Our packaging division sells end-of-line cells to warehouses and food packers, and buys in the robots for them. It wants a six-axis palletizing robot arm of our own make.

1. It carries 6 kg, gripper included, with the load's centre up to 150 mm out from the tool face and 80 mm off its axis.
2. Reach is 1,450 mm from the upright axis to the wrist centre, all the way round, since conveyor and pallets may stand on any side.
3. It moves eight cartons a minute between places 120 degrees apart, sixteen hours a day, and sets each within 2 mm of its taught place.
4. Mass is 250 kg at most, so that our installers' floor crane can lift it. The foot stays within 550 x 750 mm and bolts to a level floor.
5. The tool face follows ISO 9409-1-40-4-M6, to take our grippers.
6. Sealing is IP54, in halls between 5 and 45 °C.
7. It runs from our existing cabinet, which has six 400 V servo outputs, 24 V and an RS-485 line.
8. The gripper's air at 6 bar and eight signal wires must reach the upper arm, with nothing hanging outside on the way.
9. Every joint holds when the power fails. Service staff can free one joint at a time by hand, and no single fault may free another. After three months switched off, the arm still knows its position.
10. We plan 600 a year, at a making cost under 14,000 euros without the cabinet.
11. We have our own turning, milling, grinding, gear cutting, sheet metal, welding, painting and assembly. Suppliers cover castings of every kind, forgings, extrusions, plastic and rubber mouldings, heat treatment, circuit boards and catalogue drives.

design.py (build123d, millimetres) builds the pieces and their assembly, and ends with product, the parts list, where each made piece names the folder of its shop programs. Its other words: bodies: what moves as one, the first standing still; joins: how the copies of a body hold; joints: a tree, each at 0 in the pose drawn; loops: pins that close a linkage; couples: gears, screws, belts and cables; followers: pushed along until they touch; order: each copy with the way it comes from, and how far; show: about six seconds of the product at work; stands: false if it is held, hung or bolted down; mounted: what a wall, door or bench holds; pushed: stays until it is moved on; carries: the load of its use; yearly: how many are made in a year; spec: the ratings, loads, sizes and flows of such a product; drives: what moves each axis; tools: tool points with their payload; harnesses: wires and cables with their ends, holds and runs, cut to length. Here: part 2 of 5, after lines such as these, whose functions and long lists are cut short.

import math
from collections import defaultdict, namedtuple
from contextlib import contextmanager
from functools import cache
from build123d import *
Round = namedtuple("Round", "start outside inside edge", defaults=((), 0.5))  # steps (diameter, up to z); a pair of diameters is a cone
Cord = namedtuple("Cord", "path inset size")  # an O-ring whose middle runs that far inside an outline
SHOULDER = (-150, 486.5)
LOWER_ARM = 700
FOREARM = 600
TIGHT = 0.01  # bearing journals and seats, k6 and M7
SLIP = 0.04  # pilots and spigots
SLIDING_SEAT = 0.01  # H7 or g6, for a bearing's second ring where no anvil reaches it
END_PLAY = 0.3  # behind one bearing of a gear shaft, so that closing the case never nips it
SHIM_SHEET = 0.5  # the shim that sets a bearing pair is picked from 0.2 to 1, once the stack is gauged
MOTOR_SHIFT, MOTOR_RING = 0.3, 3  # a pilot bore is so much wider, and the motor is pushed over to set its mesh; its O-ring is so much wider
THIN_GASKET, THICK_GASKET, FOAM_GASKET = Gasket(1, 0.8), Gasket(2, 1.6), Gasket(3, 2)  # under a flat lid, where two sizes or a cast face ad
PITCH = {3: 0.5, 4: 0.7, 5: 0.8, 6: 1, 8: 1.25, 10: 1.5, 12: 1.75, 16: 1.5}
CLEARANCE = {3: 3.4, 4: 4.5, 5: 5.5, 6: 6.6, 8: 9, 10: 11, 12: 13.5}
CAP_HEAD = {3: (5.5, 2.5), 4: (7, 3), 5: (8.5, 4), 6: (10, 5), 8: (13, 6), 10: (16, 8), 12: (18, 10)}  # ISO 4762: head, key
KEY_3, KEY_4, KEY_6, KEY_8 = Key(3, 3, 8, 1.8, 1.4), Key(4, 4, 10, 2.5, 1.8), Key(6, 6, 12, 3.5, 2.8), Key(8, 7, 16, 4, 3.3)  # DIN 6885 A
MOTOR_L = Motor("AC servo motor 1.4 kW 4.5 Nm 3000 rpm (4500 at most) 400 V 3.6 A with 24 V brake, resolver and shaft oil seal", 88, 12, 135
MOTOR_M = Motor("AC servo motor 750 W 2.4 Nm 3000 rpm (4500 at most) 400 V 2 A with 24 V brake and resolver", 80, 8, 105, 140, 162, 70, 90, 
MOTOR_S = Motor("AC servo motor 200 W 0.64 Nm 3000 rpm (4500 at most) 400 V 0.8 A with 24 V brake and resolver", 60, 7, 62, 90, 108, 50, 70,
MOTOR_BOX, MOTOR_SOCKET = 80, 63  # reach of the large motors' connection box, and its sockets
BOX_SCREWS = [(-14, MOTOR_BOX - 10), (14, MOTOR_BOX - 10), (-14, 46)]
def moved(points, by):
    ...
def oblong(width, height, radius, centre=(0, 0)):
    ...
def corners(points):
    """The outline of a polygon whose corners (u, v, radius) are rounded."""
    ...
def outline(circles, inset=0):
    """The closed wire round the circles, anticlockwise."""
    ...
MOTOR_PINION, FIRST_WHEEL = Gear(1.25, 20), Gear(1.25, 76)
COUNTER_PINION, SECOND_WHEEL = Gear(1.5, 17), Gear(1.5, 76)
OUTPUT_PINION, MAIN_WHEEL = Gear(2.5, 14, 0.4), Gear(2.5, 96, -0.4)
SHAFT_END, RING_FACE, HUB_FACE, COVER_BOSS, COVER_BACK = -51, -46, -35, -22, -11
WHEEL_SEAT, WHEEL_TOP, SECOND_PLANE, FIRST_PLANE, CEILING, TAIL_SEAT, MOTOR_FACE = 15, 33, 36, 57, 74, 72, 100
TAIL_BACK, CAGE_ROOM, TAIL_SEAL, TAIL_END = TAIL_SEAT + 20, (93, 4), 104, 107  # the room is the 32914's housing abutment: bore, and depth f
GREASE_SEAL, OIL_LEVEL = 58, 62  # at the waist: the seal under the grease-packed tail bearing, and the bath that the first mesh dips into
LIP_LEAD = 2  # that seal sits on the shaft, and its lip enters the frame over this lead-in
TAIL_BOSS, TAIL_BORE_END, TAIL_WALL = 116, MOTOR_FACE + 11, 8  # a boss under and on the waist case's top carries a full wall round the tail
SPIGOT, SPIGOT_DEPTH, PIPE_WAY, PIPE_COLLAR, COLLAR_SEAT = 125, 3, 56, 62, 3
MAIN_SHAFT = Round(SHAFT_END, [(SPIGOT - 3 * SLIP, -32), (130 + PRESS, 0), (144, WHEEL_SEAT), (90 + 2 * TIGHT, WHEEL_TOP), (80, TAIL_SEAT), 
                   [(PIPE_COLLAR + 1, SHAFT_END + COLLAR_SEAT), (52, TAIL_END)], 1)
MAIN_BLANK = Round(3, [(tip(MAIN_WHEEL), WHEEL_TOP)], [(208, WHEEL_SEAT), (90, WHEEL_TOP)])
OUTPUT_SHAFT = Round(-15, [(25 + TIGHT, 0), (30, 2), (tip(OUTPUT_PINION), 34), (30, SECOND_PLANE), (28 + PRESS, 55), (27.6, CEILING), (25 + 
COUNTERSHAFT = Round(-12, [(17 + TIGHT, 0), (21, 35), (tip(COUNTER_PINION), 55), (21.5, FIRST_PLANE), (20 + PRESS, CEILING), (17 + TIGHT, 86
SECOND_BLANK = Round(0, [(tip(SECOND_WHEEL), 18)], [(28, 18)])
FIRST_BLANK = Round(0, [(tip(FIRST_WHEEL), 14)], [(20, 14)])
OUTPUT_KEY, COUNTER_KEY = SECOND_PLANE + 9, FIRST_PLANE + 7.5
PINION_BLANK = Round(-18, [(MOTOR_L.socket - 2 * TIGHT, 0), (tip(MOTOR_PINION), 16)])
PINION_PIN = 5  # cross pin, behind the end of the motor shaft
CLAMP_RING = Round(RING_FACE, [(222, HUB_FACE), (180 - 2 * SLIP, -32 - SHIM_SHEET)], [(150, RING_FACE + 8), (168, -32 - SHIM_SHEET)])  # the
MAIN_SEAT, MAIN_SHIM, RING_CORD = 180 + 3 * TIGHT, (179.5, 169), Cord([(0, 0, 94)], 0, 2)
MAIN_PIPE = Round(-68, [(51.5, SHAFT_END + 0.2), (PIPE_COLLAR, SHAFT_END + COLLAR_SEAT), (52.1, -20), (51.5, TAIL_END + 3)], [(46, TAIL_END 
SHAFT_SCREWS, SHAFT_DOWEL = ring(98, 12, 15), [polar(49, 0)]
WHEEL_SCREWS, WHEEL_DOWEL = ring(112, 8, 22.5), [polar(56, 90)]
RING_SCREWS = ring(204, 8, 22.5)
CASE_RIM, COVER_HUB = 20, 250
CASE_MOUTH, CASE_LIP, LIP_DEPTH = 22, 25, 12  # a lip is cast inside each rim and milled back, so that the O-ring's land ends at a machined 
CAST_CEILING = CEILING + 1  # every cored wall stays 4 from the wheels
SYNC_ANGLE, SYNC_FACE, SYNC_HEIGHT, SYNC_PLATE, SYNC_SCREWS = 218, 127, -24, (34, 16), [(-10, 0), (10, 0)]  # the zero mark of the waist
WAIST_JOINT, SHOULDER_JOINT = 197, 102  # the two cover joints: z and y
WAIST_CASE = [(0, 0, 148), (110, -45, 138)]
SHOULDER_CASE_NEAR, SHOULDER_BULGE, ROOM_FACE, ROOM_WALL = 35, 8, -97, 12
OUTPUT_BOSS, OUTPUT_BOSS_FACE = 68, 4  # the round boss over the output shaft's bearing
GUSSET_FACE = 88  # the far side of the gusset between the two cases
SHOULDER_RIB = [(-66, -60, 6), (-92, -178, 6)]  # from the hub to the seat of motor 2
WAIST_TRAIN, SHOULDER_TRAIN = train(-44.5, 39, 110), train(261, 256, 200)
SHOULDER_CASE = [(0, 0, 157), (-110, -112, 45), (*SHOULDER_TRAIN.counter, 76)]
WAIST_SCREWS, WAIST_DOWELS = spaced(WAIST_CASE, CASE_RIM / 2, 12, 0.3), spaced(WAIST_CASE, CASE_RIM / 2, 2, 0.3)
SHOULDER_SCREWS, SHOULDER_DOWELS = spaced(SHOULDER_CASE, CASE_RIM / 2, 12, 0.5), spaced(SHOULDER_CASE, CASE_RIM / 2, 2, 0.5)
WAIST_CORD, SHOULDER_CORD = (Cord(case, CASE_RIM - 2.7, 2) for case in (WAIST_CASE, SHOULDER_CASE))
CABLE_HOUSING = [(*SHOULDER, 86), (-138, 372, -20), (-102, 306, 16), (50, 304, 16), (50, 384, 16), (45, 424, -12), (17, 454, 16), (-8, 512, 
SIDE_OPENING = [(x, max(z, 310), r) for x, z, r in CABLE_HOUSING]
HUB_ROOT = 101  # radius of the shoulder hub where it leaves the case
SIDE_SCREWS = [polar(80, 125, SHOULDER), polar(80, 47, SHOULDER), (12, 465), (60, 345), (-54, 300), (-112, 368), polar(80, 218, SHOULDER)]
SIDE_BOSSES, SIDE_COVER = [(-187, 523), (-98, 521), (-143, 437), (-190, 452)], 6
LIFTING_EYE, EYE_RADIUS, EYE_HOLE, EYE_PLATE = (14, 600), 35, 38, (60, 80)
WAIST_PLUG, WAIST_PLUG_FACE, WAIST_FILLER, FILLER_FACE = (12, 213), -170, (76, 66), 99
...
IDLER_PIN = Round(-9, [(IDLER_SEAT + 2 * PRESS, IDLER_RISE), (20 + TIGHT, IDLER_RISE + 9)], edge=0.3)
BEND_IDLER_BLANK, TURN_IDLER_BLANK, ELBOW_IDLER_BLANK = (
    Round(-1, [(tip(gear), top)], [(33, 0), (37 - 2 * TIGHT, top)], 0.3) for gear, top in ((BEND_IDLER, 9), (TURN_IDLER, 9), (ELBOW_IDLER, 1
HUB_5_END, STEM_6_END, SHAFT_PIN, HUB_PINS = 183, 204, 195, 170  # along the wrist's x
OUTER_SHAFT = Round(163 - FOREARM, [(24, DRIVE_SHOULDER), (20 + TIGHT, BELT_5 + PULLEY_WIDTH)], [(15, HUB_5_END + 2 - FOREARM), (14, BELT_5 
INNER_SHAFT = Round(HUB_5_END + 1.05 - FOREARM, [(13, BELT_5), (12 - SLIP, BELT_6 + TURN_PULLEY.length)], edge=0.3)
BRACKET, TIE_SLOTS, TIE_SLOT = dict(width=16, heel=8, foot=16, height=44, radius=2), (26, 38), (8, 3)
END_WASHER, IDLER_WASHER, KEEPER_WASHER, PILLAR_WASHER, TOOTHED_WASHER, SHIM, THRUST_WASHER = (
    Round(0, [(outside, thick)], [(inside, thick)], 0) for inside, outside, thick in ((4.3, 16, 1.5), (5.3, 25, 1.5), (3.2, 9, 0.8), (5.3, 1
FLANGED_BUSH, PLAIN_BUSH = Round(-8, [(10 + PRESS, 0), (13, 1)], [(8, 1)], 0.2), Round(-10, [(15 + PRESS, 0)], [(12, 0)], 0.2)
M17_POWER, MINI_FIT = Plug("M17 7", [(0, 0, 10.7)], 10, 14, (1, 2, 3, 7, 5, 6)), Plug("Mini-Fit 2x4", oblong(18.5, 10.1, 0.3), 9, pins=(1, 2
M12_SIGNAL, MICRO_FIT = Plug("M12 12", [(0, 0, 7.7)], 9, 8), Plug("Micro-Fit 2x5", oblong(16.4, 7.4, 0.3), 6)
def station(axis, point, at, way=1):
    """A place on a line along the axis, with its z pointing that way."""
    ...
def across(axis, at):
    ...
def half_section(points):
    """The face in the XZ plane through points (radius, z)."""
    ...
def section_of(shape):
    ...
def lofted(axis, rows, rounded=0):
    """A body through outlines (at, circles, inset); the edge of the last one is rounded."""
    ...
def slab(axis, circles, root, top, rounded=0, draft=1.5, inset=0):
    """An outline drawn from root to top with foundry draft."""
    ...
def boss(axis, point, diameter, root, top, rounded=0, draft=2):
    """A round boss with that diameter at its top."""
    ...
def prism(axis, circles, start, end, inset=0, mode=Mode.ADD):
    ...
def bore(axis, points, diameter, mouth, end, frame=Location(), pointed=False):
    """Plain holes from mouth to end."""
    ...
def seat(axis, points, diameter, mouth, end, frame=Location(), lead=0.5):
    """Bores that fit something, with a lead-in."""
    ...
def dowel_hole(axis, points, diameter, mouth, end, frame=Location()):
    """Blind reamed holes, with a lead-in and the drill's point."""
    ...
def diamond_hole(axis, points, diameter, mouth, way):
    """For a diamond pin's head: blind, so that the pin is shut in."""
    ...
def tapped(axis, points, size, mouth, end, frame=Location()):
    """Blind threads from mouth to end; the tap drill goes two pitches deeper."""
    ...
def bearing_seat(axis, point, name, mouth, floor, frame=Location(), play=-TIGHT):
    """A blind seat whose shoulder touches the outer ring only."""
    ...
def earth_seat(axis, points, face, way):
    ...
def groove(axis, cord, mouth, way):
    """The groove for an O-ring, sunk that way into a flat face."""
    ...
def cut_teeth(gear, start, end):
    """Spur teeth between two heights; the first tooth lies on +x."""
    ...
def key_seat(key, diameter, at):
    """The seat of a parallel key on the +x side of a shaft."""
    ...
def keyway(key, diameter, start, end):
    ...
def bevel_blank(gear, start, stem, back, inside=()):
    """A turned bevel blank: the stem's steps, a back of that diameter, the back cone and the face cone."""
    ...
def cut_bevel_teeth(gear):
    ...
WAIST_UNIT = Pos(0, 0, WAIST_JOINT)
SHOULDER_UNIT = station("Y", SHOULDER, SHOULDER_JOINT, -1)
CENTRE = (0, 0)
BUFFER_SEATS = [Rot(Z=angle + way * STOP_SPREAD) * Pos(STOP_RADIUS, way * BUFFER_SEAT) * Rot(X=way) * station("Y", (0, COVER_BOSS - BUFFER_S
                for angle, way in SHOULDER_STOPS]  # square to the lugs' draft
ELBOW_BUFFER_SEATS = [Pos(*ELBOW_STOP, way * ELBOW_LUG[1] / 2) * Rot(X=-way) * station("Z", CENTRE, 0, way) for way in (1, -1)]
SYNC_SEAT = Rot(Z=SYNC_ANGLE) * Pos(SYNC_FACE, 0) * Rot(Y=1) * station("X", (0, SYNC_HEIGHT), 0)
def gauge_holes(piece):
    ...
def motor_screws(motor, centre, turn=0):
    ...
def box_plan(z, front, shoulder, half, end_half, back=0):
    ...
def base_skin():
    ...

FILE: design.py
@cache
def base_room():
    with BuildPart() as room:
        add(slab("Z", HATCH, -5, 30, inset=HATCH_LEDGE))
        revolve(half_section([(0, 10), (187, 10), (185, 60), (175, 72), (76, 86), (66, 96), (65, BOX_BOSS - 3), (0, BOX_BOSS - 3)]), Axis.Z)
        add(lofted("Z", [(18, box_plan(18, 130, 185, 215, 124), 12), (BOX_EAVE - 4, box_plan(BOX_EAVE - 4, 140, 192, 198, 122), 12), (BOX_TOP - 12, box_plan(BOX_TOP - 12, 146, 190, 178, 116, 10), 12)]))
        add(PANEL * slab("Z", oblong(*PANEL_WINDOW, 8), -20, 6, draft=0))
        add([boss("Z", p, 84, 150, -10, draft=0.5) for p in SIDE_BOLTS], mode=Mode.SUBTRACT)
        add(boss("Z", (STOP_PIN_X - 10, 0), 66, 100, 40), mode=Mode.SUBTRACT)
        add([boss("Z", p, EARTH_SPOT - 1, BOX_TOP, BOX_BOSS, draft=5) for p in moved(BAR_SCREWS, BAR_AT)], mode=Mode.SUBTRACT)
        spots = sorted(RACK_SCREWS[3] + RACK_SCREWS[5], reverse=True)
        add([slab("Z", oblong(*RACK_RIB, 4, (RACK_FACE - 13, y)), BOX_TOP, z - 9, draft=1) for y, z in dict(spots).items()], mode=Mode.SUBTRACT)  # ribs hang from the ceiling
        add([boss("X", p, size + 2 * RACK_BOSS_WALL, RACK_FACE - RACK_BOSS, RACK_FACE) for size, points in RACK_SCREWS.items() for p in points], mode=Mode.SUBTRACT)
        add(boss("Z", BASE_BRACKET, 28, 100, BASE_BRACKET_SEAT), mode=Mode.SUBTRACT)
    return room.part


def make_base():
    with BuildPart() as base:
        add(base_skin())
        add(base_room(), mode=Mode.SUBTRACT)
        prism("Z", HATCH, 0, HATCH_DEPTH, mode=Mode.SUBTRACT)
        prism("Z", ARCH_PLAN, 0, FRONT_ARCH, mode=Mode.SUBTRACT)
        bore("Z", [FRONT_BOLT], 36, BOX_TOP, FRONT_SEAT)
        bore("Z", SIDE_BOLTS, 36, BOX_TOP, SIDE_SEAT)
        prism("Z", STOP_SLOT, STOP_FLOOR, STOP_TOP, mode=Mode.SUBTRACT)
        bore("Z", [FRONT_BOLT, *SIDE_BOLTS], FLOOR_HOLE, 0, FRONT_SEAT)
        bore("X", [(0, STOP_PIVOT)], 8.1, FRONT_BOLT[0], PIVOT_END, pointed=True)
        bore("Z", [PIVOT_SET], 4, STOP_TOP, STOP_PIVOT)
        seat("Z", [CENTRE], SPIGOT, BASE_TOP, BASE_TOP - SPIGOT_DEPTH)
        bore("Z", [CENTRE], PIPE_WAY, BASE_TOP, 100)
        bore("Z", SHAFT_SCREWS, CLEARANCE[12], BASE_TOP, 100)
        bore("Z", SHAFT_SCREWS, 20, 100, BOX_BOSS)
        dowel_hole("Z", SHAFT_DOWEL, 6, BASE_TOP - SPIGOT_DEPTH, BASE_TOP - SPIGOT_DEPTH - 9)
        bore("Z", BASE_PLUGS, 34, BASE_CROWN, BASE_PLUG_SEAT)
        tapped("Z", BASE_PLUGS, 12, BASE_PLUG_SEAT, BASE_PLUG_SEAT - 24)
        tapped("Z", HATCH_SCREWS, 5, HATCH_DEPTH, HATCH_DEPTH + 7.5)
        for size, points in RACK_SCREWS.items():
            tapped("X", points, size, RACK_FACE, RACK_FACE - 10)
        earth_seat("Z", moved(BAR_SCREWS, BAR_AT), BOX_BOSS, 1)
        tapped("Z", [BASE_BRACKET], 5, BASE_BRACKET_SEAT, BASE_BRACKET_SEAT + 10)
        tapped("Z", PANEL_SCREWS, 5, 0, -9, PANEL)
        gauge_holes("Base")
    return base.part


def make_bottom_plate():
    with BuildPart() as plate:
        prism("Z", HATCH, 0, SHEET, inset=1)
        bore("Z", HATCH_SCREWS, CLEARANCE[5], 0, SHEET)
    return plate.part


def make_connector_plate():
    with BuildPart() as plate:
        prism("Z", oblong(*PANEL_SIZE, 8), 0, PANEL_SHEET)
        prism("Z", oblong(*POWER_CUTOUT, 3, POWER_AT), 0, PANEL_SHEET, mode=Mode.SUBTRACT)
        for points, diameter in ((PANEL_SCREWS, CLEARANCE[5]), (POWER_SCREWS, 4), ([SIGNAL_AT, USER_AT], 20.4), ([AIR_AT], 14.4),
                                 ([(u, BUTTON_ROW) for u in BUTTONS], 10), (moved(BRAKE_HOLES, (0, BUTTON_ROW)), 3), (moved(GUARD_SCREWS, (0, BUTTON_ROW)), 4)):
            bore("Z", points, diameter, 0, PANEL_SHEET)
    return plate.part


def make_button_guard():
    with BuildPart() as guard:
        prism("Z", oblong(*GUARD_SIZE, 5), 0, GUARD_SHEET)
        bore("Z", [(u, 0) for u in BUTTONS], 15, 0, GUARD_SHEET)
        bore("Z", GUARD_SCREWS, CLEARANCE[4], 0, GUARD_SHEET)
    return guard.part


def make_gasket(gasket, outside, inside, holes, hole, insets=(0, 0)):
    with BuildPart() as piece:
        prism("Z", outside, 0, gasket.free, inset=insets[0])
        prism("Z", inside, 0, gasket.free, inset=insets[1], mode=Mode.SUBTRACT)
        bore("Z", holes, hole, 0, gasket.free)
    return piece.part


def make_panel_gasket():
    return make_gasket(THICK_GASKET, oblong(*PANEL_SIZE, 8), oblong(*PANEL_WINDOW, 8), PANEL_SCREWS, CLEARANCE[5])


def make_bottom_gasket():
    return make_gasket(THIN_GASKET, HATCH, HATCH, HATCH_SCREWS, CLEARANCE[5], (1, HATCH_LEDGE))


def make_board(size, holes):
    with BuildPart() as board:
        prism("Z", oblong(*size, 2), 0, BOARD)
        bore("Z", holes, 3.2, 0, BOARD)
    return board.part


def make_measurement_board():
    return make_board(SMB_BOARD, SMB_HOLES)


def make_brake_release_board():
    return make_board(BRAKE_BOARD, BRAKE_HOLES)


def make_stop_pin():
    with BuildPart() as pin:
        revolve(section_of(STOP_PIN), Axis.Z)
        bore("X", [CENTRE], 8.1, -10, 10)
    return pin.part


def make_cable_bracket():
    width, heel, foot, height, radius = BRACKET.values()
    with BuildPart() as bracket:
        with BuildSketch(Plane.XZ) as side:
            Polygon((-heel, 0), (foot + SHEET, 0), (foot + SHEET, height), (foot, height), (foot, SHEET), (-heel, SHEET), align=None)
            fillet(side.vertices().sort_by_distance((foot, SHEET, 0))[0], radius)
            fillet(side.vertices().sort_by_distance((foot + SHEET, 0, 0))[0], radius + SHEET)
        extrude(amount=width / 2, both=True)
        bore("Z", [CENTRE], CLEARANCE[5], 0, SHEET)
        with BuildSketch(Plane.YZ.offset(foot)), Locations(*[(0, z) for z in TIE_SLOTS]):
            SlotOverall(*TIE_SLOT)
        extrude(amount=SHEET, mode=Mode.SUBTRACT)
    return bracket.part


# ================================================================ frame and gear unit
@cache
def frame_skin():
    near = SHOULDER_JOINT - SHOULDER_CASE_NEAR
    output, counter, motor = SHOULDER_TRAIN
    with BuildPart() as skin:
        add(WAIST_UNIT * lofted("Z", [(0, WAIST_CASE, 0), (61, WAIST_CASE, 1.5), (77, WAIST_CASE, 14)], rounded=8))
        add(WAIST_UNIT * slab("Z", WAIST_CASE, 70, MOTOR_FACE - 4, rounded=4, inset=30))
        add(WAIST_UNIT * boss("Z", CENTRE, TAIL_BOSS, TAIL_BACK, TAIL_BORE_END + TAIL_WALL, rounded=4))
        add(WAIST_UNIT * slab("Z", oblong(98, 98, 12, WAIST_TRAIN.motor), 70, MOTOR_FACE))
        add(WAIST_UNIT * boss("Z", WAIST_FILLER, PLUG_BOSS, 80, FILLER_FACE + PLUG_SINK))
        add(boss("Y", WAIST_PLUG, PLUG_BOSS, -145, WAIST_PLUG_FACE - PLUG_SINK))
        add(SHOULDER_UNIT * slab("Z", SHOULDER_CASE, 0, near, rounded=9))
        add(boss("X", LEVEL_PLUG, PLUG_BOSS, LEVEL_FACE - 17, LEVEL_FACE + PLUG_SINK))
        add(SHOULDER_UNIT * slab("Z", [(*counter, 63)], near - 5, SHOULDER_JOINT - SHOULDER_BULGE, rounded=6))
        add(SHOULDER_UNIT * boss("Z", output, OUTPUT_BOSS, near - 5, SHOULDER_JOINT - OUTPUT_BOSS_FACE, rounded=3))
        add(SHOULDER_UNIT * slab("Z", SHOULDER_RIB, near - 1, near + 5, rounded=2, draft=15))
        add(SHOULDER_UNIT * lofted("Z", [(MOTOR_FACE, oblong(100, 100, 20, motor), 0), (40, oblong(112, 112, 44, motor), 0)], rounded=10))
        with BuildSketch(Plane.XZ, mode=Mode.PRIVATE) as blend:
            with BuildLine():
                Polyline((HUB_ROOT - 6, near + 24), (0, near + 24), (0, near - 1), (HUB_ROOT + 14, near - 1))
                RadiusArc((HUB_ROOT + 14, near - 1), (HUB_ROOT - 6, near + 24), 45)
            make_face()
        add(SHOULDER_UNIT * Solid.revolve(blend.sketch.face(), 360, Axis.Z))
        root = [(*SHOULDER, HUB_ROOT), (-138, 360, -20), *CABLE_HOUSING[2:]]
        add(lofted("Y", [(SHOULDER_CASE_NEAR + 10, root, -2.5), (ROOM_FACE, CABLE_HOUSING, 0)]))
        add(slab("Y", [(-110, 280, 12), (0, 280, 12), (-22, 430, 12), (-110, 400, 12)], 40, GUSSET_FACE, rounded=6))
        add(slab("Y", [(*LIFTING_EYE, EYE_RADIUS), (-70, 608, 22), (-22, 535, 14)], EYE_PLATE[1], EYE_PLATE[0], rounded=4))
        bore("Y", [LIFTING_EYE], EYE_HOLE, *EYE_PLATE)
    return skin.part


@cache
def frame_rooms():
    """The waist gear room, the shoulder gear room and the cable room."""
    lip = lambda case: [(-5, case, CASE_LIP), (LIP_DEPTH / 3, case, CASE_LIP), (LIP_DEPTH, case, CASE_RIM)]
    with BuildPart() as waist:
        add(WAIST_UNIT * lofted("Z", [*lip(WAIST_CASE), (FIRST_PLANE, WAIST_CASE, CASE_RIM + 0.5), (CAST_CEILING, WAIST_CASE, 40)]))
        add(WAIST_UNIT * boss("Z", CENTRE, TAIL_BOSS, CAST_CEILING + 1, GREASE_SEAL), mode=Mode.SUBTRACT)
    with BuildPart() as shoulder:
        add(SHOULDER_UNIT * lofted("Z", [*lip(SHOULDER_CASE), (FIRST_PLANE + 1, SHOULDER_CASE, CASE_RIM + 0.5)], rounded=3))
        add(SHOULDER_UNIT * slab("Z", [(*SHOULDER_TRAIN.counter, 54)], 50, CAST_CEILING))
    with BuildPart() as cables:
        add(slab("Y", SIDE_OPENING, ROOM_FACE - 5, SHOULDER_CASE_NEAR, draft=0.5, inset=ROOM_WALL))
        add(boss("Y", SHOULDER, 122, SHOULDER_CASE_NEAR + 1, SHOULDER_JOINT - TAIL_SEAL, rounded=4), mode=Mode.SUBTRACT)
        add([boss("Y", p, d, SHOULDER_CASE_NEAR + 1, FRAME_SEAT) for p, d in ((FRAME_BRACKET, 28), (FRAME_EARTH, EARTH_SPOT - 1))], mode=Mode.SUBTRACT)
        add([boss("X", point, GROMMET_HOLE, wall - math.copysign(20, wall), wall + math.copysign(5, wall), draft=0) for point, wall in GROMMETS])
    return waist.part, shoulder.part, cables.part


def make_frame():
    with BuildPart() as frame:
        add(frame_skin())
        add(list(frame_rooms()), mode=Mode.SUBTRACT)
        for unit, case, shafts, screws, dowels, floor in ((WAIST_UNIT, WAIST_CASE, WAIST_TRAIN, WAIST_SCREWS, WAIST_DOWELS, GREASE_SEAL),
                                                          (SHOULDER_UNIT, SHOULDER_CASE, SHOULDER_TRAIN, SHOULDER_SCREWS, SHOULDER_DOWELS, FIRST_PLANE + 1)):
            add(unit * slab("Z", case, 0, LIP_DEPTH, draft=0, inset=CASE_MOUTH), mode=Mode.SUBTRACT)
            seat("Z", [CENTRE], 100 - TIGHT, floor, TAIL_BACK, unit, lead=LIP_LEAD if unit is WAIST_UNIT else 0.5)
            bore("Z", [CENTRE], CAGE_ROOM[0], TAIL_BACK, TAIL_BACK + CAGE_ROOM[1], unit)
            seat("Z", [CENTRE], 85, TAIL_BACK + CAGE_ROOM[1], TAIL_BORE_END, unit)
            bearing_seat("Z", shafts.output, "6205", CAST_CEILING if unit is WAIST_UNIT else floor, CEILING + 15, unit, SLIDING_SEAT)
            bearing_seat("Z", shafts.counter, "6203", CAST_CEILING, CEILING + 12, unit, SLIDING_SEAT)
            seat("Z", [shafts.motor], MOTOR_L.pilot + MOTOR_SHIFT, MOTOR_FACE, MOTOR_FACE - 4, unit)
            bore("Z", [shafts.motor], 32, MOTOR_FACE, FIRST_PLANE - 3, unit)
            tapped("Z", motor_screws(MOTOR_L, shafts.motor), 6, MOTOR_FACE, MOTOR_FACE - 15, unit)
            tapped("Z", screws, 8, 0, 16, unit)
            dowel_hole("Z", dowels, 8, 0, 11, unit)
        bore("Z", [WAIST_FILLER], 16, FILLER_FACE, FIRST_PLANE, WAIST_UNIT)
        bore("Y", [WAIST_PLUG], 16, WAIST_PLUG_FACE, -125)
        bore("X", [LEVEL_PLUG], 16, LEVEL_FACE, LEVEL_FACE - 30)
        bore("Z", [WAIST_FILLER], PLUG_SEAT, FILLER_FACE + PLUG_SINK, FILLER_FACE, WAIST_UNIT)
        bore("Y", [WAIST_PLUG], PLUG_SEAT, WAIST_PLUG_FACE - PLUG_SINK, WAIST_PLUG_FACE)
        bore("X", [LEVEL_PLUG], PLUG_SEAT, LEVEL_FACE + PLUG_SINK, LEVEL_FACE)
        tapped("Y", SIDE_SCREWS, 5, ROOM_FACE, ROOM_FACE + 13)
        tapped("Y", [FRAME_BRACKET], 5, FRAME_SEAT, FRAME_SEAT + 10)
        earth_seat("Y", [FRAME_EARTH], FRAME_SEAT, 1)
    return frame.part


def gear_cover_skin(case, shafts, extras):
    with BuildPart() as skin:
        add(slab("Z", case, 0, COVER_BACK - 2, rounded=2))
        add(boss("Z", CENTRE, COVER_HUB - 6, -5, HUB_FACE, draft=5))
        add(slab("Z", [(*shafts.output, 35), (*shafts.counter, 29)], -5, COVER_BOSS, rounded=4))
        add(extras)
    return skin.part


def waist_cover_skin():
    pad = Rot(Z=SYNC_ANGLE) * slab("Z", oblong(16, SYNC_PLATE[0] + 8, 3, (SYNC_FACE - 8, 0)), 0, HUB_FACE + 2, draft=1)
    return gear_cover_skin(WAIST_CASE, WAIST_TRAIN, [slab("Z", STOP_LUG, -5, RING_FACE), slab("Z", [(110, 0, 8), (STOP_LUG[0][0], 0, 8)], -5, HUB_FACE + 4), pad])


def shoulder_cover_skin():
    inner, outer, thick, top = COVER_LUG
    return gear_cover_skin(SHOULDER_CASE, SHOULDER_TRAIN, [
        Rot(Z=angle + way * STOP_SPREAD) * slab("Z", oblong(outer - inner, thick, 4, ((inner + outer) / 2, way * (BUFFER_SEAT + thick / 2))), 0, top, rounded=2, draft=1) for angle, way in SHOULDER_STOPS])

def machine_gear_cover(shafts, screws, dowels, cord):
    seat("Z", [CENTRE], MAIN_SEAT, HUB_FACE, 0)  # the outer ring slides, so that the clamp ring can preload it
    bearing_seat("Z", shafts.output, "6205", 0, -15 - END_PLAY)
    bearing_seat("Z", shafts.counter, "6203", 0, -12 - END_PLAY)
    groove("Z", cord, 0, -1)
    groove("Z", RING_CORD, HUB_FACE, 1)
    bore("Z", screws, CLEARANCE[8], 0, COVER_BOSS)
    bore("Z", screws, 15, COVER_LUG[-1], COVER_BACK)
    seat("Z", dowels[:1], 8, 0, COVER_BOSS, lead=0.3)
    diamond_hole("Z", dowels[1:], 8, 0, -1)
    tapped("Z", RING_SCREWS, 6, HUB_FACE, HUB_FACE + 14)


def make_waist_cover():
    with BuildPart() as cover:
        add(waist_cover_skin())
        machine_gear_cover(WAIST_TRAIN, WAIST_SCREWS, WAIST_DOWELS, WAIST_CORD)
        tapped("Z", SYNC_SCREWS, 4, 0, -8, SYNC_SEAT)
        gauge_holes("Waist cover")
    return cover.part


def make_sync_plate():
    with BuildPart() as plate:
        prism("Z", oblong(*SYNC_PLATE, 2), 0, SHEET)
        bore("Z", SYNC_SCREWS, CLEARANCE[4], 0, SHEET)
        prism("Z", [(0, 0, 3), (0, -SYNC_PLATE[1], 3)], 0, SHEET, mode=Mode.SUBTRACT)  # the notch leaves the gauge hole open
    return plate.part


def make_shoulder_cover():
    with BuildPart() as cover:
        add(shoulder_cover_skin())
        machine_gear_cover(SHOULDER_TRAIN, SHOULDER_SCREWS, SHOULDER_DOWELS, SHOULDER_CORD)
        for place in BUFFER_SEATS:
            tapped("Z", [CENTRE], 10, 0, -BUFFER_STUD - 3, place)
        bore("Z", SHOULDER_DRAIN, 16, 0, COVER_BOSS)
        bore("Z", SHOULDER_DRAIN, PLUG_SEAT, COVER_BOSS, COVER_BACK)
        gauge_holes("Shoulder cover")
    return cover.part


def side_cover_skin():
    with BuildPart() as skin:
        add(slab("Z", SIDE_OPENING, 0, SIDE_COVER, rounded=2, draft=3))
        add([boss("Z", p, 20, 2, SIDE_COVER + 4, draft=12) for p in SIDE_BOSSES])
    return skin.part


def make_side_cover():
    with BuildPart() as cover:
        add(side_cover_skin())
        bore("Z", SIDE_SCREWS, CLEARANCE[5], 0, SIDE_COVER)
        bore("Z", SIDE_SCREWS, 10, SIDE_COVER + 4, SIDE_COVER - 1)
        bore("Z", SIDE_BOSSES, 8, 0, SIDE_COVER + 4)
    return cover.part


def make_side_gasket():
    return make_gasket(THIN_GASKET, SIDE_OPENING, SIDE_OPENING, SIDE_SCREWS, CLEARANCE[5], (0, ROOM_WALL + 3))


# ================================================================ lower arm
def arm_beam(wall=0):
    """The tapering box beam, drafted both ways from the parting; with a wall, the room inside it."""
    sections = []
    for z, front, back, near, far in ARM_ROWS:
        side = [(wall + 2, near + wall, 11 - wall / 2), (wall - 1, ARM_PARTING, 20), (wall + 2, far - wall, 15 - wall / 2)][::2 if wall else 1]
        sections.append(Plane.XY.offset(z) * Face(outline(corners([(back - u, y, r) for u, y, r in side] + [(front + u, y, r) for u, y, r in reversed(side)]))))
    with BuildPart() as beam:
        loft(sections)
    return beam.part


def arm_lug():
    """The stop lug; its flanks lie square to the shoulder's buffers."""
    flank = [Vector(BUFFER_SEAT - BUFFER_SIZE, STOP_RADIUS + u).rotate(Axis.Z, -STOP_SPREAD) for u in (-15, 25)]
    plan = corners([(p.X, p.Y, 4) for p in flank] + [(-p.X, p.Y, 4) for p in reversed(flank)])
    return slab("Y", plan, *ARM_LUG, rounded=2, draft=1, inset=-0.5)


def arm_horn():
    """The elbow's stop: a horn above the hub, with a wedge whose flanks lie square to the buffers."""
    reach = ELBOW_LUG[1] / 2 + ELBOW_BUFFER.outside[-1][1]
    toe, heel = (Vector(-reach, ELBOW_STOP[0] + u).rotate(Axis.Z, -ELBOW_STOP_ANGLE) for u in (-22, 28))
    plan = lambda *side: corners([(p.X, LOWER_ARM + p.Y, 4) for p in side] + [(-p.X, LOWER_ARM + p.Y, 4) for p in reversed(side)])
    face = ARM_FACE + 4
    return [slab("Y", plan(Vector(HORN_ROOT), heel), ARM_PARTING, face, rounded=1.5, draft=1, inset=-3),
            slab("Y", plan(toe, heel), face, WEDGE_TOP, rounded=2, draft=1, inset=-0.5)]


@cache
def lower_arm_skin():
    with BuildPart() as skin:
        add(arm_beam())
        for z, outside, _, far in ARM_HUBS:
            r = outside / 2
            hub = half_section([(0, ARM_FACE), (r - 4, ARM_FACE), (r - 1.5, ARM_FACE + 3), (r, ARM_PARTING), (r - 1.5, far), (0, far)])
            add(station("Y", (0, z), 0) * Solid.revolve(hub, 360, Axis.Z))
        add(slab("X", ARM_PAD, ARM_PAD_ROOT, ARM_PAD_FACE, draft=25))
        add([arm_lug(), *arm_horn()])
        add(boss("Y", ARM_BOSS, 18, ARM_BOSS_FACE + 6, ARM_BOSS_FACE, draft=12))
    return skin.part


@cache
def lower_arm_room():
    with BuildPart() as room:
        add(arm_beam(ARM_WALL))
        for z, outside, inside, far in ARM_HUBS:
            add(boss("Y", (0, z), outside - 12, ARM_FACE, ARM_FLOOR + 2), mode=Mode.SUBTRACT)
            add(boss("Y", (0, z), inside - 2, far + 5, ARM_FLOOR + 2, draft=1))
        add(boss("Y", CORE_AT, CORE_BOSS, ARM_FACE, CORE_SEAT + ARM_WALL), mode=Mode.SUBTRACT)
        add(boss("Y", CORE_AT, CORE_HOLE - 6, ARM_PARTING, ARM_FACE, draft=0))
        add([boss("Y", p, d, 250, ARM_BRACKET_SEAT) for p, d in ((ARM_BRACKET, 28), (ARM_EARTH, EARTH_SPOT - 1))], mode=Mode.SUBTRACT)
    return room.part


def make_lower_arm():
    with BuildPart() as arm:
        add(lower_arm_skin())
        add(lower_arm_room(), mode=Mode.SUBTRACT)
        for (z, _, _, far), pilot, way, screws, size, cap in zip(ARM_HUBS, (SPIGOT, CARRIER), (PIPE_WAY, ELBOW_WAY), (SHAFT_SCREWS, CARRIER_SCREWS), (12, 8), CAP_SCREWS):
            seat("Y", [(0, z)], pilot, ARM_FACE, ARM_FACE + SPIGOT_DEPTH)
            bore("Y", [(0, z)], way, ARM_FACE, ARM_PARTING)
            bore("Y", moved(screws, (0, z)), CLEARANCE[size], ARM_FACE, ARM_FLOOR)
            bore("Y", moved(screws, (0, z)), CAP_HEAD[size][0] + 2, ARM_FLOOR + 10, ARM_FLOOR)
            tapped("Y", moved(cap, (0, z)), 5, far, far - 10)
        dowel_hole("Y", SHAFT_DOWEL, 6, ARM_FACE + SPIGOT_DEPTH, ARM_FACE + SPIGOT_DEPTH + 9)
        diamond_hole("Y", moved(CARRIER_DOWEL, (0, LOWER_ARM)), 6, ARM_FACE + SPIGOT_DEPTH, 1)
        bore("Y", [(0, LOWER_ARM)], ELBOW_COLLAR + 1, CARRIER_FACE, CARRIER_FACE + COLLAR_SEAT)
        bore("Y", moved(ELBOW_OUTLET, (0, LOWER_ARM)), CLEARANCE[12], ARM_FACE, ARM_PARTING)
        bore("Y", [CORE_AT], CORE_RECESS, ARM_FACE, CORE_SEAT)
        seat("Y", [CORE_AT], CORE_HOLE, CORE_SEAT, CORE_SEAT + 10)
        tapped("Y", [ARM_BRACKET], 5, ARM_BRACKET_SEAT, ARM_BRACKET_SEAT + 8.5)
        earth_seat("Y", [ARM_EARTH], ARM_BRACKET_SEAT, 1)
        tapped("Y", [ARM_BOSS], 6, ARM_BOSS_FACE, ARM_BOSS_FACE + 6)
        gauge_holes("Lower arm")
    return arm.part


# ================================================================ elbow
def cover_plan(row):
    return corners([(x, z, 14) for x, z in row])


def cover_body(wall=0):
    """The angular cover's outer body; with a wall, the room inside it."""
    (rim, first), (middle, second), (bulge, third) = COVER_ROWS
    step = lambda x, z: corners([(-200, -150, 5), (x - 12 + wall, -150, 5), (x + wall, z + 4 - wall, 10 - wall), (220, z - 16 - wall, 5), (220, 150, 5), (-200, 150, 5)])
    with BuildPart() as body:
        add(lofted("Y", [(rim + wall, cover_plan(first), wall), (middle + wall / 4, cover_plan(second), wall), (bulge + wall, cover_plan(third), wall * 0.75)]))
        add(lofted("Y", [(COVER_FACE + wall, step(38, 30), 0), (bulge - 1 + wall, step(52, 24), 0)]), mode=Mode.SUBTRACT)
    return body.part


@cache
def motor_cover_shell():
    with BuildPart() as shell:
        add(cover_body())
        add(cover_body(COVER_WALL), mode=Mode.SUBTRACT)
        add([boss("Y", p, 14, COVER_FACE + 1, COVER_SEAT, draft=5) for p in COVER_SCREWS])
        add([boss("Y", p, 16, COVER_FACE + 1, COVER_FACE - 4, draft=12) for p in COVER_MOUNTS])
        add([boss("Y", p, d, COVER_FACE + 1, COVER_FACE - 3, draft=5) for p, d in ((USER_OUT, 40), (AIR_OUT, 32))])
        add([slab("Y", [(*p, 12), (p[0] + 4, p[1], 11)], SIDE_FACE, SIDE_FACE - 20, rounded=5) for p in COVER_REAR_SCREWS])
        add(lofted("Y", [(y, oblong(16, 7, 3, (COVER_RIB, z)), inset) for y, z, inset in COVER_RIB_ROWS]))
        split(bisect_by=Plane.YZ.offset(COVER_FRONT))
    return shell.part


def make_motor_cover():
    with BuildPart() as cover:
        add(motor_cover_shell())
        split(bisect_by=across("Y", COVER_RIM))
        bore("Y", COVER_SCREWS, CLEARANCE[5], COVER_FACE, COVER_SEAT)
        bore("Y", COVER_SCREWS, 9.5, COVER_FACE, COVER_FACE + 1)
        bore("Y", COVER_MOUNTS, 8, COVER_FACE - 4, COVER_FACE + 6)
        bore("Y", [USER_OUT], 20.4, COVER_FACE - 3, COVER_FACE + 6)
        bore("Y", [AIR_OUT], 14.4, COVER_FACE - 3, COVER_FACE + 6)
        tapped("Y", COVER_REAR_SCREWS, 5, COVER_RIM, SIDE_FACE - 12)
    return cover.part


def make_rim_gasket():
    plan = cover_plan(COVER_ROWS[0][1])
    with BuildPart() as gasket:
        prism("Z", plan, 0, THICK_GASKET.free)
        prism("Z", plan, 0, THICK_GASKET.free, inset=COVER_WALL, mode=Mode.SUBTRACT)
        for x, z in COVER_REAR_SCREWS:
            prism("Z", [(x, z, 12), (x + 4, z, 11)], 0, THICK_GASKET.free)
        bore("Z", COVER_REAR_SCREWS, CLEARANCE[5], 0, THICK_GASKET.free)
        split(bisect_by=Plane.YZ.offset(COVER_FRONT))
    return gasket.part


def make_front_gasket():
    """Its ends lap over those of the rim gasket, and are squeezed against the housing with them."""
    front = [edge @ 0 for edge in motor_cover_shell().faces().sort_by(Axis.X)[0].outer_wire().order_edges()]
    with BuildPart() as gasket:
        with BuildSketch():
            Polygon(*[(p.Y if p.Y < COVER_RIM else COVER_RIM + THICK_GASKET.free, p.Z) for p in front], align=None)
        extrude(amount=FOAM_GASKET.free, dir=(0, 0, 1))
    return gasket.part


@cache
def elbow_housing_skin():
    (length, thick, top), root = ELBOW_LUG, SIDE_BACK - 5
    with BuildPart() as skin:
        add(slab("Y", cover_plan(COVER_ROWS[0][1]), SIDE_FACE, SIDE_BACK, rounded=9, draft=6))
        prism("Y", PLINTH, SIDE_FACE - PLINTH_HEIGHT, SIDE_FACE)
        split(bisect_by=Plane.YZ.offset(BULKHEAD))
        add(boss("Y", CENTRE, REDUCER_FLANGE + 4, SIDE_BACK - 5, REDUCER_FACE, draft=10))
        add(slab("Y", oblong(length, thick, 3, (ELBOW_STOP[0], 0)), root, top, rounded=1.5, draft=1, inset=(root - ELBOW_STOP[1]) * math.tan(math.radians(1))))
        prism("X", BULKHEAD_PLAN, BULKHEAD, BULKHEAD_BACK)
        add(slab("X", oblong(64, 64, 7, MOTOR_4), BULKHEAD_BACK - 1, MOTOR_4_FACE))
        add([boss("X", p, 13, BULKHEAD_BACK - 1, PAD_FACE) for p in PILLARS + ROLL_SCREWS])
    return skin.part


def make_elbow_housing():
    with BuildPart() as housing:
        add(elbow_housing_skin())
        prism("Y", ELBOW_POCKET, SIDE_FACE, GEAR_FLOOR, mode=Mode.SUBTRACT)
        seat("Y", [CENTRE], REDUCER_PILOT, REDUCER_FACE, GEAR_FLOOR)
        tapped("Y", REDUCER_SCREWS, 6, REDUCER_FACE, REDUCER_FACE - 16)
        groove("Y", REDUCER_CORD, REDUCER_FACE, -1)
        bore("Y", ELBOW_INLET, 8, SIDE_BACK, GEAR_FLOOR)
        tapped("Y", PLATE_SCREWS, 5, SIDE_FACE, SIDE_FACE + 11)
        dowel_hole("Y", PLATE_DOWELS, 6, SIDE_FACE, SIDE_FACE + 9)
        tapped("Y", COVER_SCREWS, 5, COVER_SEAT, COVER_SEAT + 11)
        bore("Y", COVER_REAR_SCREWS, CLEARANCE[5], SIDE_FACE, SIDE_BACK)
        bore("Y", COVER_REAR_SCREWS, 10, SIDE_BACK, SIDE_FACE + 10)
        seat("X", [CENTRE], 52, BULKHEAD, BULKHEAD + 7)
        bore("X", [CENTRE], 44, BULKHEAD, PAD_FACE)
        bearing_seat("X", COUNTER_4, "6000", BULKHEAD, BULKHEAD + 8 + END_PLAY)
        seat("X", [MOTOR_4], MOTOR_S.pilot + MOTOR_SHIFT, MOTOR_4_FACE, MOTOR_4_FACE - 4)
        bore("X", [MOTOR_4], 20, BULKHEAD, MOTOR_4_FACE)
        tapped("X", motor_screws(MOTOR_S, MOTOR_4), 4, MOTOR_4_FACE, MOTOR_4_FACE - 11)
        tapped("X", PILLARS, 5, PAD_FACE, PAD_FACE - 10)
        bore("X", ROLL_SCREWS, CLEARANCE[6], BULKHEAD, PAD_FACE)
        tapped("X", ROLL_FRONT_SCREW, 6, BULKHEAD, BULKHEAD + 15)
        dowel_hole("X", ROLL_DOWELS, 6, BULKHEAD, BULKHEAD + 9)
        for place in ELBOW_BUFFER_SEATS:
            tapped("Z", [CENTRE], 8, 0, ELBOW_BUFFER.start - 1, place)
        gauge_holes("Elbow housing")
    return housing.part


@cache
def roll_case_skin():
    with BuildPart() as skin:
        add(slab("X", ROLL_CASE, BULKHEAD, CASE_FRONT, rounded=9, draft=3))
        add(boss("X", CENTRE, NOSE, CASE_FRONT + 12, NOSE_FACE, draft=1.5))
        add(slab("X", oblong(56, 40, 16, (0, ROLL_PAD + 20)), CASE_FRONT + 2, NOSE_FACE + 5, rounded=3))
    return skin.part


def make_roll_case():
    with BuildPart() as case:
        add(roll_case_skin())
        prism("X", ROLL_POCKET, ROLL_FLOOR, BULKHEAD, mode=Mode.SUBTRACT)
        seat("X", [CENTRE], NOSE_BORE, NOSE_FACE, WHEEL_FACE)
        bore("X", [CENTRE], ROLL_DATUM, NOSE_FACE, ROLL_FLOOR)
        bearing_seat("X", COUNTER_4, "6000", ROLL_FLOOR, ROLL_FLOOR - 8)
        tapped("X", NOSE_SCREWS, 6, NOSE_FACE, NOSE_FACE + 15)
        tapped("X", ROLL_SCREWS, 6, BULKHEAD, BULKHEAD - 16)
        bore("X", ROLL_FRONT_SCREW, CLEARANCE[6], BULKHEAD, CASE_FRONT)
        bore("X", ROLL_FRONT_SCREW, 11, CASE_FRONT, ROLL_FRONT_SEAT)
        dowel_hole("X", ROLL_DOWELS[:1], 6, BULKHEAD, BULKHEAD - 9)
        diamond_hole("X", ROLL_DOWELS[1:], 6, BULKHEAD, -1)
        groove("X", ROLL_CORD, BULKHEAD, -1)
        groove("X", NOSE_CORD, NOSE_FACE, 1)
        bore("Y", ROLL_PORTS, 8, SIDE_BACK, SIDE_BACK - 16)
        bore("Y", ROLL_PORTS, 8 - PITCH[8], SIDE_BACK, 0)
        gauge_holes("Roll case")
    return case.part


def make_nose_cap():
    with BuildPart() as cap:
        revolve(section_of(NOSE_CAP), Axis.Z)
        bore("Z", NOSE_SCREWS, CLEARANCE[6], NOSE_SEAT, NOSE_FACE)
        bore("Z", NOSE_SCREWS, 11, NOSE_CAP.start, NOSE_SEAT)
    return cap.part


def make_forearm_tube():
    with BuildPart() as tube:
        revolve(section_of(FOREARM_TUBE), Axis.Z)
        tapped("Z", WRIST_SCREWS, 6, WRIST_JOINT, WRIST_JOINT + 17)
        dowel_hole("Z", WRIST_DOWEL, 6, WRIST_JOINT, WRIST_JOINT + 9)
        tapped("Z", TUBE_SCREWS, 5, TUBE_END, TUBE_END - 15)
        dowel_hole("Z", TUBE_DOWEL, 6, TUBE_END, TUBE_END - 9)
        groove("Z", WRIST_CORD, WRIST_JOINT, 1)
        gauge_holes("Forearm tube")
    return tube.part


# ================================================================ wrist
def wrist_body(half_width):
    with BuildPart() as body:
        prism("Y", WRIST_PROFILE, -half_width, half_width)
        add(station("X", CENTRE, 0) * Solid.revolve(half_section(WRIST_ENVELOPE), 360, Axis.Z), mode=Mode.INTERSECT)
    return body.part


def make_wrist_housing():
    with BuildPart() as housing:
        add(wrist_body(EAR_FACE))
        add(boss("X", CENTRE, WRIST_FLANGE, WRIST_COLLAR, WRIST_BACK, draft=0))
        prism("Z", oblong(140, 2 * FORK, 1, (FORK_BACK - 70, 0)), -60, 60, mode=Mode.SUBTRACT)
        prism("X", BEVEL_ROOM, BEVEL_FLOOR, WRIST_BACK, mode=Mode.SUBTRACT)
        for side, idler, cross in ((1, IDLER_5, CROSS_5), (-1, IDLER_6, CROSS_6)):
            floor = side * EAR_FLOOR
            prism("Y", EAR_POCKET, floor, side * EAR_FACE, mode=Mode.SUBTRACT)
            seat("Y", [CENTRE], EAR_BORE, floor, floor - side * 7)
            bore("Y", [CENTRE], 42, floor, 0)
            seat("Y", [(cross, 0)], 28 - TIGHT, floor, floor - side * 12, lead=0.3)
            bore("Y", [(cross, 0)], 22, floor, 0)
            seat("Y", [(idler, 0)], IDLER_SEAT, floor, floor + side * IDLER_PIN.start, lead=0.3)
            tapped("Y", [(cross + KEEPER, 0)], 3, floor, floor - side * 9)
            tapped("Y", EAR_SCREWS, 3, side * EAR_FACE, side * (EAR_FACE - 7))
        seat("X", [CENTRE], 86, WRIST_BACK, HOLDER.start)
        tapped("X", HOLDER_SCREWS, 4, HOLDER.start, HOLDER.start - 10)
        bore("X", WRIST_SCREWS, CLEARANCE[6], WRIST_COLLAR, WRIST_BACK)
        seat("X", WRIST_DOWEL, 6, WRIST_BACK, WRIST_COLLAR, lead=0.3)
        prism("Z", LID_LAND, WINDOW_FACE, WINDOW_FACE - 8, mode=Mode.SUBTRACT)
        prism("Z", WINDOW, WINDOW_FACE, WINDOW_FACE + 8, mode=Mode.SUBTRACT)
        tapped("Z", LID_SCREWS, 3, WINDOW_FACE, WINDOW_FACE + 7)
        gauge_holes("Wrist housing")
    return housing.part


def make_wrist_cover():
    with BuildPart() as cover:
        prism("Z", EAR_POCKET, EAR_FACE, EAR_COVER, inset=-EAR_RIM)
        prism("Z", TONGUE, EAR_COVER, EAR_TONGUE)
        chamfer(cover.faces().sort_by(Axis.Z)[-1].edges(), 3)
        prism("Z", EAR_RECESS, EAR_FACE, EAR_COVER, mode=Mode.SUBTRACT)
        bore("Z", EAR_SCREWS, CLEARANCE[3], EAR_FACE, EAR_COVER)
    return cover.part


def make_wrist_gasket():
    return make_gasket(THIN_GASKET, EAR_POCKET, EAR_POCKET, EAR_SCREWS, 3.2, (-EAR_RIM, 0))


def make_wrist_lid():
    with BuildPart() as lid:
        prism("Z", WRIST_LID, 0, SHEET)
        bore("Z", LID_SCREWS, CLEARANCE[3], 0, SHEET)
    return lid.part


def make_lid_gasket():
    return make_gasket(THIN_GASKET, WRIST_LID, WINDOW, LID_SCREWS, CLEARANCE[3])


# ================================================================ servo motors: the flange face is z = 0, the shaft points to +z
def motor_sockets(motor):
    """The power socket and the resolver socket: each one's plug, the part that carries it, and its mouth, whose z points out."""
    if motor is MOTOR_L:
        return [(plug, "resolver", Pos(x, MOTOR_SOCKET, -motor.brake)) for plug, x in ((M17_POWER, -10), (M12_SIGNAL, 12.5))]
    if motor is MOTOR_M:
        return [(MINI_FIT, "stator", station("Y", (0, 12 - motor.stator), motor.square / 2 + 3)), (MICRO_FIT, "brake", station("Y", (0, 12 - motor.brake), motor.square / 2))]
    return [(plug, "resolver", station("Z", (x, 0), -motor.length, -1) * Rot(Z=90)) for plug, x in ((MINI_FIT, -16.4), (MICRO_FIT, 16.4))]


def socket_mouth(plug, place):
    add(place * slab("Z", plug.mouth, 0, -plug.depth, draft=0), mode=Mode.SUBTRACT)
    if plug.insert:
        add(place * boss("Z", CENTRE, plug.insert, -plug.depth, 0, draft=0))


def sockets(motor, part):
    for plug, host, place in motor_sockets(motor):
        if host == part:
            if motor is MOTOR_M:
                add(place * slab("Z", plug.mouth, 0, -11, draft=0, inset=-2.5))
            socket_mouth(plug, place)


def make_motor_stator(motor):
    half = motor.square / 2
    with BuildPart() as stator:
        prism("Z", oblong(motor.square - 4, motor.square - 4, 6), -motor.stator, -motor.flange)
        prism("Z", oblong(motor.square, motor.square, 7), -motor.stator, -round(motor.stator * 0.78))
        with Locations((0, 0, -motor.flange)), GridLocations(motor.square, motor.square, 2, 2):
            notch = 2 * (half - motor.circle / math.sqrt(8)) + CAP_HEAD[motor.screw][0] + 2
            Box(notch, notch, motor.stator, align=(Align.CENTER, Align.CENTER, Align.MAX), mode=Mode.SUBTRACT)
        prism("Z", oblong(motor.square, motor.square, 7), -motor.flange, 0)
        revolve(section_of(Round(-1, [(motor.pilot - SLIP, 3)])), Axis.Z)
        groove("Z", Cord([(0, 0, (motor.pilot + MOTOR_RING + 1.5) / 2)], 0, 1.5), 0, -1)
        bore("Z", motor_screws(motor, CENTRE), CLEARANCE[motor.screw], 0, -motor.flange)
        bore("Z", [CENTRE], motor.shaft + 0.1, 3, -motor.stator)
        bore("Z", [CENTRE], half + 1, -motor.flange - 4, -motor.stator + 10)
        sockets(motor, "stator")
    return stator.part


def make_motor_rotor(motor):
    core, disc = motor.square / 2, motor.square * 0.6
    with BuildPart() as rotor:
        revolve(section_of(Round(-motor.length + 6, [(20, -motor.brake - 3), (motor.shaft, -motor.stator - 9), (disc, -motor.stator - 4), (motor.shaft, -motor.stator + 12),
                                                     (core, -motor.flange - 6), (motor.shaft, motor.reach)])), Axis.Z)
        seat("Z", [CENTRE], motor.socket, motor.reach, motor.reach - motor.socket - 7, lead=0.3)
        bore("X", [(0, motor.reach - PINION_PIN)], 3, -motor.shaft, motor.shaft)
        if motor is MOTOR_S:  # for the pulley whose hub points to the motor
            bore("X", [(0, motor.reach - PULLEY_PIN)], 3, -motor.shaft, motor.shaft)
    return rotor.part


def make_motor_brake(motor):
    with BuildPart() as brake:
        revolve(section_of(Round(-motor.brake, [(motor.square - 8, -motor.stator)], [(motor.shaft + 2, -motor.stator - 9.2), (motor.square * 0.6 + 2, -motor.stator)])), Axis.Z)
        sockets(motor, "brake")
    return brake.part

def make_motor_resolver(motor):
    with BuildPart() as resolver:
        if motor is MOTOR_L:  # with its connection box
            add(slab("Z", [(0, 0, 42), (33, 44, -10), (17, MOTOR_BOX - 6, 6), (-17, MOTOR_BOX - 6, 6), (-33, 44, -10)], -motor.brake, -motor.length, rounded=3))
            bore("Z", BOX_SCREWS, 8, -motor.length, 3 - motor.length)
            bore("Z", BOX_SCREWS, 4, -motor.length, 13 - motor.length)
        else:
            revolve(section_of(Round(-motor.length, [(motor.square - 10, -motor.brake)], edge=2)), Axis.Z)
        sockets(motor, "resolver")
        bore("Z", [CENTRE], 21, -motor.brake, -motor.length + 4)
    return resolver.part


# ================================================================ gear unit of axes 1 and 2
def make_turned(shape):
    """Rings, spacers, pipes and plugs that have no other feature."""
    with BuildPart() as piece:
        revolve(section_of(shape), Axis.Z)
    return piece.part


def make_main_shaft():
    with BuildPart() as shaft:
        revolve(section_of(MAIN_SHAFT), Axis.Z)
        tapped("Z", SHAFT_SCREWS, 12, SHAFT_END, SHAFT_END + 26)
        dowel_hole("Z", SHAFT_DOWEL, 6, SHAFT_END, SHAFT_END + 9)
        tapped("Z", WHEEL_SCREWS, 10, WHEEL_SEAT, WHEEL_SEAT - 20)
        dowel_hole("Z", WHEEL_DOWEL, 10, WHEEL_SEAT, WHEEL_SEAT - 13)
    return shaft.part


def make_main_wheel():
    with BuildPart() as wheel:
        revolve(section_of(MAIN_BLANK), Axis.Z)
        bore("Z", WHEEL_SCREWS, CLEARANCE[10], WHEEL_TOP, WHEEL_SEAT)
        diamond_hole("Z", WHEEL_DOWEL, 10, WHEEL_SEAT, 1)
        cut_teeth(MAIN_WHEEL, 0, WHEEL_TOP + 1)
    return wheel.part


def make_clamp_ring():
    with BuildPart() as clamp:
        revolve(section_of(CLAMP_RING), Axis.Z)
        bore("Z", RING_SCREWS, CLEARANCE[6], RING_FACE, HUB_FACE)
        bore("Z", RING_SCREWS, 11, RING_FACE, RING_FACE + 6)
    return clamp.part


def make_shim(outside, inside):
    return make_turned(Round(0, [(outside, SHIM_SHEET)], [(inside, SHIM_SHEET)], 0))


def make_main_shim():
    return make_shim(*MAIN_SHIM)


def make_pinion_shaft(blank, gear, key, seat_diameter, key_at):
    """A pinion cut on its shaft, with a keyed seat for the wheel that drives it."""
    with BuildPart() as shaft:
        revolve(section_of(blank), Axis.Z)
        key_seat(key, seat_diameter, key_at)
        cut_teeth(gear, blank.start - 1, blank.outside[-1][1] + 1)
    return shaft.part


def make_keyed_wheel(blank, gear, key):
    diameter, end = blank.inside[-1]
    with BuildPart() as wheel:
        revolve(section_of(blank), Axis.Z)
        keyway(key, diameter, blank.start, end)
        cut_teeth(gear, blank.start - 1, end + 1)
    return wheel.part


def make_plug_pinion(blank, gear):
    """A pinion whose shank is bonded into the motor's shaft and pinned."""
    with BuildPart() as pinion:
        revolve(section_of(blank), Axis.Z)
        bore("X", [(0, -PINION_PIN)], 3, -10, 10)
        cut_teeth(gear, -1, blank.outside[-1][1] + 1)
    return pinion.part


def make_idler(blank, gear):
    with BuildPart() as idler:
        revolve(section_of(blank), Axis.Z)
        cut_teeth(gear, blank.start - 1, blank.outside[-1][1] + 1)
    return idler.part


def make_output_shaft():
    return make_pinion_shaft(OUTPUT_SHAFT, OUTPUT_PINION, KEY_8, 28, OUTPUT_KEY)


def make_countershaft():
    return make_pinion_shaft(COUNTERSHAFT, COUNTER_PINION, KEY_6, 20, COUNTER_KEY)


def make_second_wheel():
    return make_keyed_wheel(SECOND_BLANK, SECOND_WHEEL, KEY_8)


def make_first_wheel():
    return make_keyed_wheel(FIRST_BLANK, FIRST_WHEEL, KEY_6)


def make_motor_pinion():
    return make_plug_pinion(PINION_BLANK, MOTOR_PINION)


def make_cable_pipe():
    return make_turned(MAIN_PIPE)


# ================================================================ caps of the lower arm
def make_arm_cap(shape, screws):
    with BuildPart() as cap:
        revolve(section_of(shape), Axis.Z)
        bore("Z", screws, CLEARANCE[5], 0, 5)
    return cap.part


def make_shoulder_cap():
    return make_arm_cap(SHOULDER_CAP, CAP_SCREWS[0])


def make_elbow_cap():
    return make_arm_cap(ELBOW_CAP, CAP_SCREWS[1])


def make_cap_gasket(hub, screws):
    _, outside, room, _ = hub
    return make_gasket(THIN_GASKET, [(0, 0, outside / 2 - 3)], [(0, 0, room / 2)], screws, CLEARANCE[5])


def make_shoulder_gasket():
    return make_cap_gasket(ARM_HUBS[0], CAP_SCREWS[0])


def make_elbow_gasket():
    return make_cap_gasket(ARM_HUBS[1], CAP_SCREWS[1])


def make_core_plug():
    return make_turned(CORE_PLUG)


# ================================================================ drives of axes 3 and 4
def make_elbow_plate():
    top = IDLER_JOURNAL.outside[-1][1]
    with BuildPart() as plate:
        prism("Y", ELBOW_PLATE, PLATE_FACE, SIDE_FACE)
        for diameter, end in IDLER_JOURNAL.outside:
            prism("Y", [(*IDLER_3, diameter / 2)], SIDE_FACE, end)
        chamfer(plate.faces().sort_by(Axis.Y)[-1].edges(), IDLER_JOURNAL.edge)
        seat("Y", [CENTRE], PIPE_SEAL[1], PLATE_FACE, PLATE_FACE + 9)
        bore("Y", [CENTRE], PIPE_SEAL[0] + 6, PLATE_FACE, SIDE_FACE)
        seat("Y", [MOTOR_3], MOTOR_M.pilot + MOTOR_SHIFT, PLATE_FACE, PLATE_FACE + 3.3)
        bore("Y", [MOTOR_3], 32, PLATE_FACE, SIDE_FACE)
        tapped("Y", motor_screws(MOTOR_M, MOTOR_3, ELBOW_LINE), 5, PLATE_FACE, PLATE_FACE + 7.5)
        bore("Y", PLATE_SCREWS, CLEARANCE[5], PLATE_FACE, SIDE_FACE)
        dowel_hole("Y", PLATE_DOWELS[:1], 6, SIDE_FACE, SIDE_FACE - 8.5)
        diamond_hole("Y", PLATE_DOWELS[1:], 6, SIDE_FACE, -1)
        tapped("Y", [IDLER_3], 5, top, top - 12)
        tapped("Y", [ELBOW_BRACKET, ELBOW_EARTH], 5, PLATE_FACE, PLATE_FACE + 7.5)
        groove("Y", ELBOW_CORD, SIDE_FACE, -1)
    return plate.part


def make_elbow_wheel():
    return make_keyed_wheel(ELBOW_BLANK, ELBOW_WHEEL, KEY_4)


def make_elbow_idler():
    return make_idler(ELBOW_IDLER_BLANK, ELBOW_IDLER)


def make_idler_pin():
    top = IDLER_PIN.outside[-1][1]
    with BuildPart() as pin:
        revolve(section_of(IDLER_PIN), Axis.Z)
        tapped("Z", [CENTRE], 5, top, top - 8)
    return pin.part


def make_elbow_pipe():
    return make_turned(ELBOW_PIPE)


def make_outer_spacer():
    return make_turned(OUTER_SPACER)


def make_inner_spacer():
    return make_turned(INNER_SPACER)


def make_nose_shim():
    return make_shim(*NOSE_SHIM)


def make_roll_wheel():
    with BuildPart() as wheel:
        revolve(section_of(ROLL_BLANK), Axis.Z)
        bore("Z", TUBE_SCREWS, CLEARANCE[5], WHEEL_FACE, ROLL_PLANE)
        bore("Z", TUBE_SCREWS, 10, ROLL_PLANE, WHEEL_FACE + 12)
        diamond_hole("Z", TUBE_DOWEL, 6, WHEEL_FACE, 1)
        cut_teeth(ROLL_WHEEL, WHEEL_FACE, ROLL_PLANE)
    return wheel.part


def make_roll_shaft():
    return make_pinion_shaft(ROLL_SHAFT, ROLL_COUNTER, KEY_4, 12, ROLL_KEY)


def make_roll_first_wheel():
    return make_keyed_wheel(ROLL_FIRST_BLANK, ROLL_FIRST, KEY_4)


def make_roll_pinion():
    return make_plug_pinion(ROLL_PINION_BLANK, ROLL_PINION)


# ================================================================ drives of axes 5 and 6
def make_belt_plate():
    thickness = BELT_MOTOR_FACE - BELT_PLATE
    with BuildPart() as plate:
        prism("Z", BELT_PLAN, 0, thickness)
        bore("Z", [MOTOR_5, MOTOR_6], MOTOR_S.pilot + MOTOR_SHIFT, 0, thickness)
        bore("Z", [CENTRE], 30, 0, thickness)
        bore("Z", PILLARS, 5 + 2 * BELT_TAKE_UP, 0, thickness)
        bore("Z", motor_screws(MOTOR_S, MOTOR_5) + motor_screws(MOTOR_S, MOTOR_6), 4, 0, thickness)
    return plate.part


def make_outer_shaft():
    with BuildPart() as shaft:
        revolve(section_of(OUTER_SHAFT), Axis.Z)
        bore("Y", [(0, HUB_PINS - FOREARM)], 4, -13, 13)
        key_seat(KEY_3, BEND_PULLEY.bore, BEND_KEY)
    return shaft.part


def make_inner_shaft():
    with BuildPart() as shaft:
        revolve(section_of(INNER_SHAFT), Axis.Z)
        dowel_hole("Z", [CENTRE], 8, INNER_SHAFT.start, STEM_6_END + 1 - FOREARM)
        bore("Y", [(0, SHAFT_PIN - FOREARM)], 3, -7, 7)
        key_seat(KEY_4, TURN_PULLEY.bore, TURN_KEY)
    return shaft.part


BEND_PINION_BLANK = bevel_blank(BEVEL_PINION, CROSS_5 - HUB_5_END, [(15 - 2 * TIGHT, CROSS_5 - FOREARM - OUTER_SHAFT.start), (15 + TIGHT, CROSS_5 - WRIST_BACK)], 19, [(10, 0)])
THRUST_FACE = CROSS_6 - CROSS_5 + BEND_PINION_BLANK.outside[-1][1] + FLANGED_BUSH.outside[-1][1]  # the front bush's flange, from the turn pinion's apex
TURN_PINION_BLANK = bevel_blank(BEVEL_PINION, CROSS_6 - STEM_6_END, [(8 - SLIP, THRUST_FACE + THRUST_WASHER.outside[0][1])], 13)
BEVEL_WHEEL_BLANK = bevel_blank(BEVEL_WHEEL, -23.5, [(24, -20)], 58, [(12 - TIGHT, -15.2), ((49, 53), 0)])
MITRE_BLANK, FLANGE_MITRE_BLANK = (bevel_blank(MITRE, 0.2 - MITRE_END, [(stem, -TRUNNION_FOOT)], 24, [(0, -12), ((18.6, 22.4), 0)]) for stem in (12 + TIGHT, 12 - SLIP))


def make_bend_pinion():
    with BuildPart() as pinion:
        revolve(section_of(BEND_PINION_BLANK), Axis.Z)
        bore("Y", [(0, CROSS_5 - HUB_PINS)], 4, -8, 8)
        cut_bevel_teeth(BEVEL_PINION)
    return pinion.part
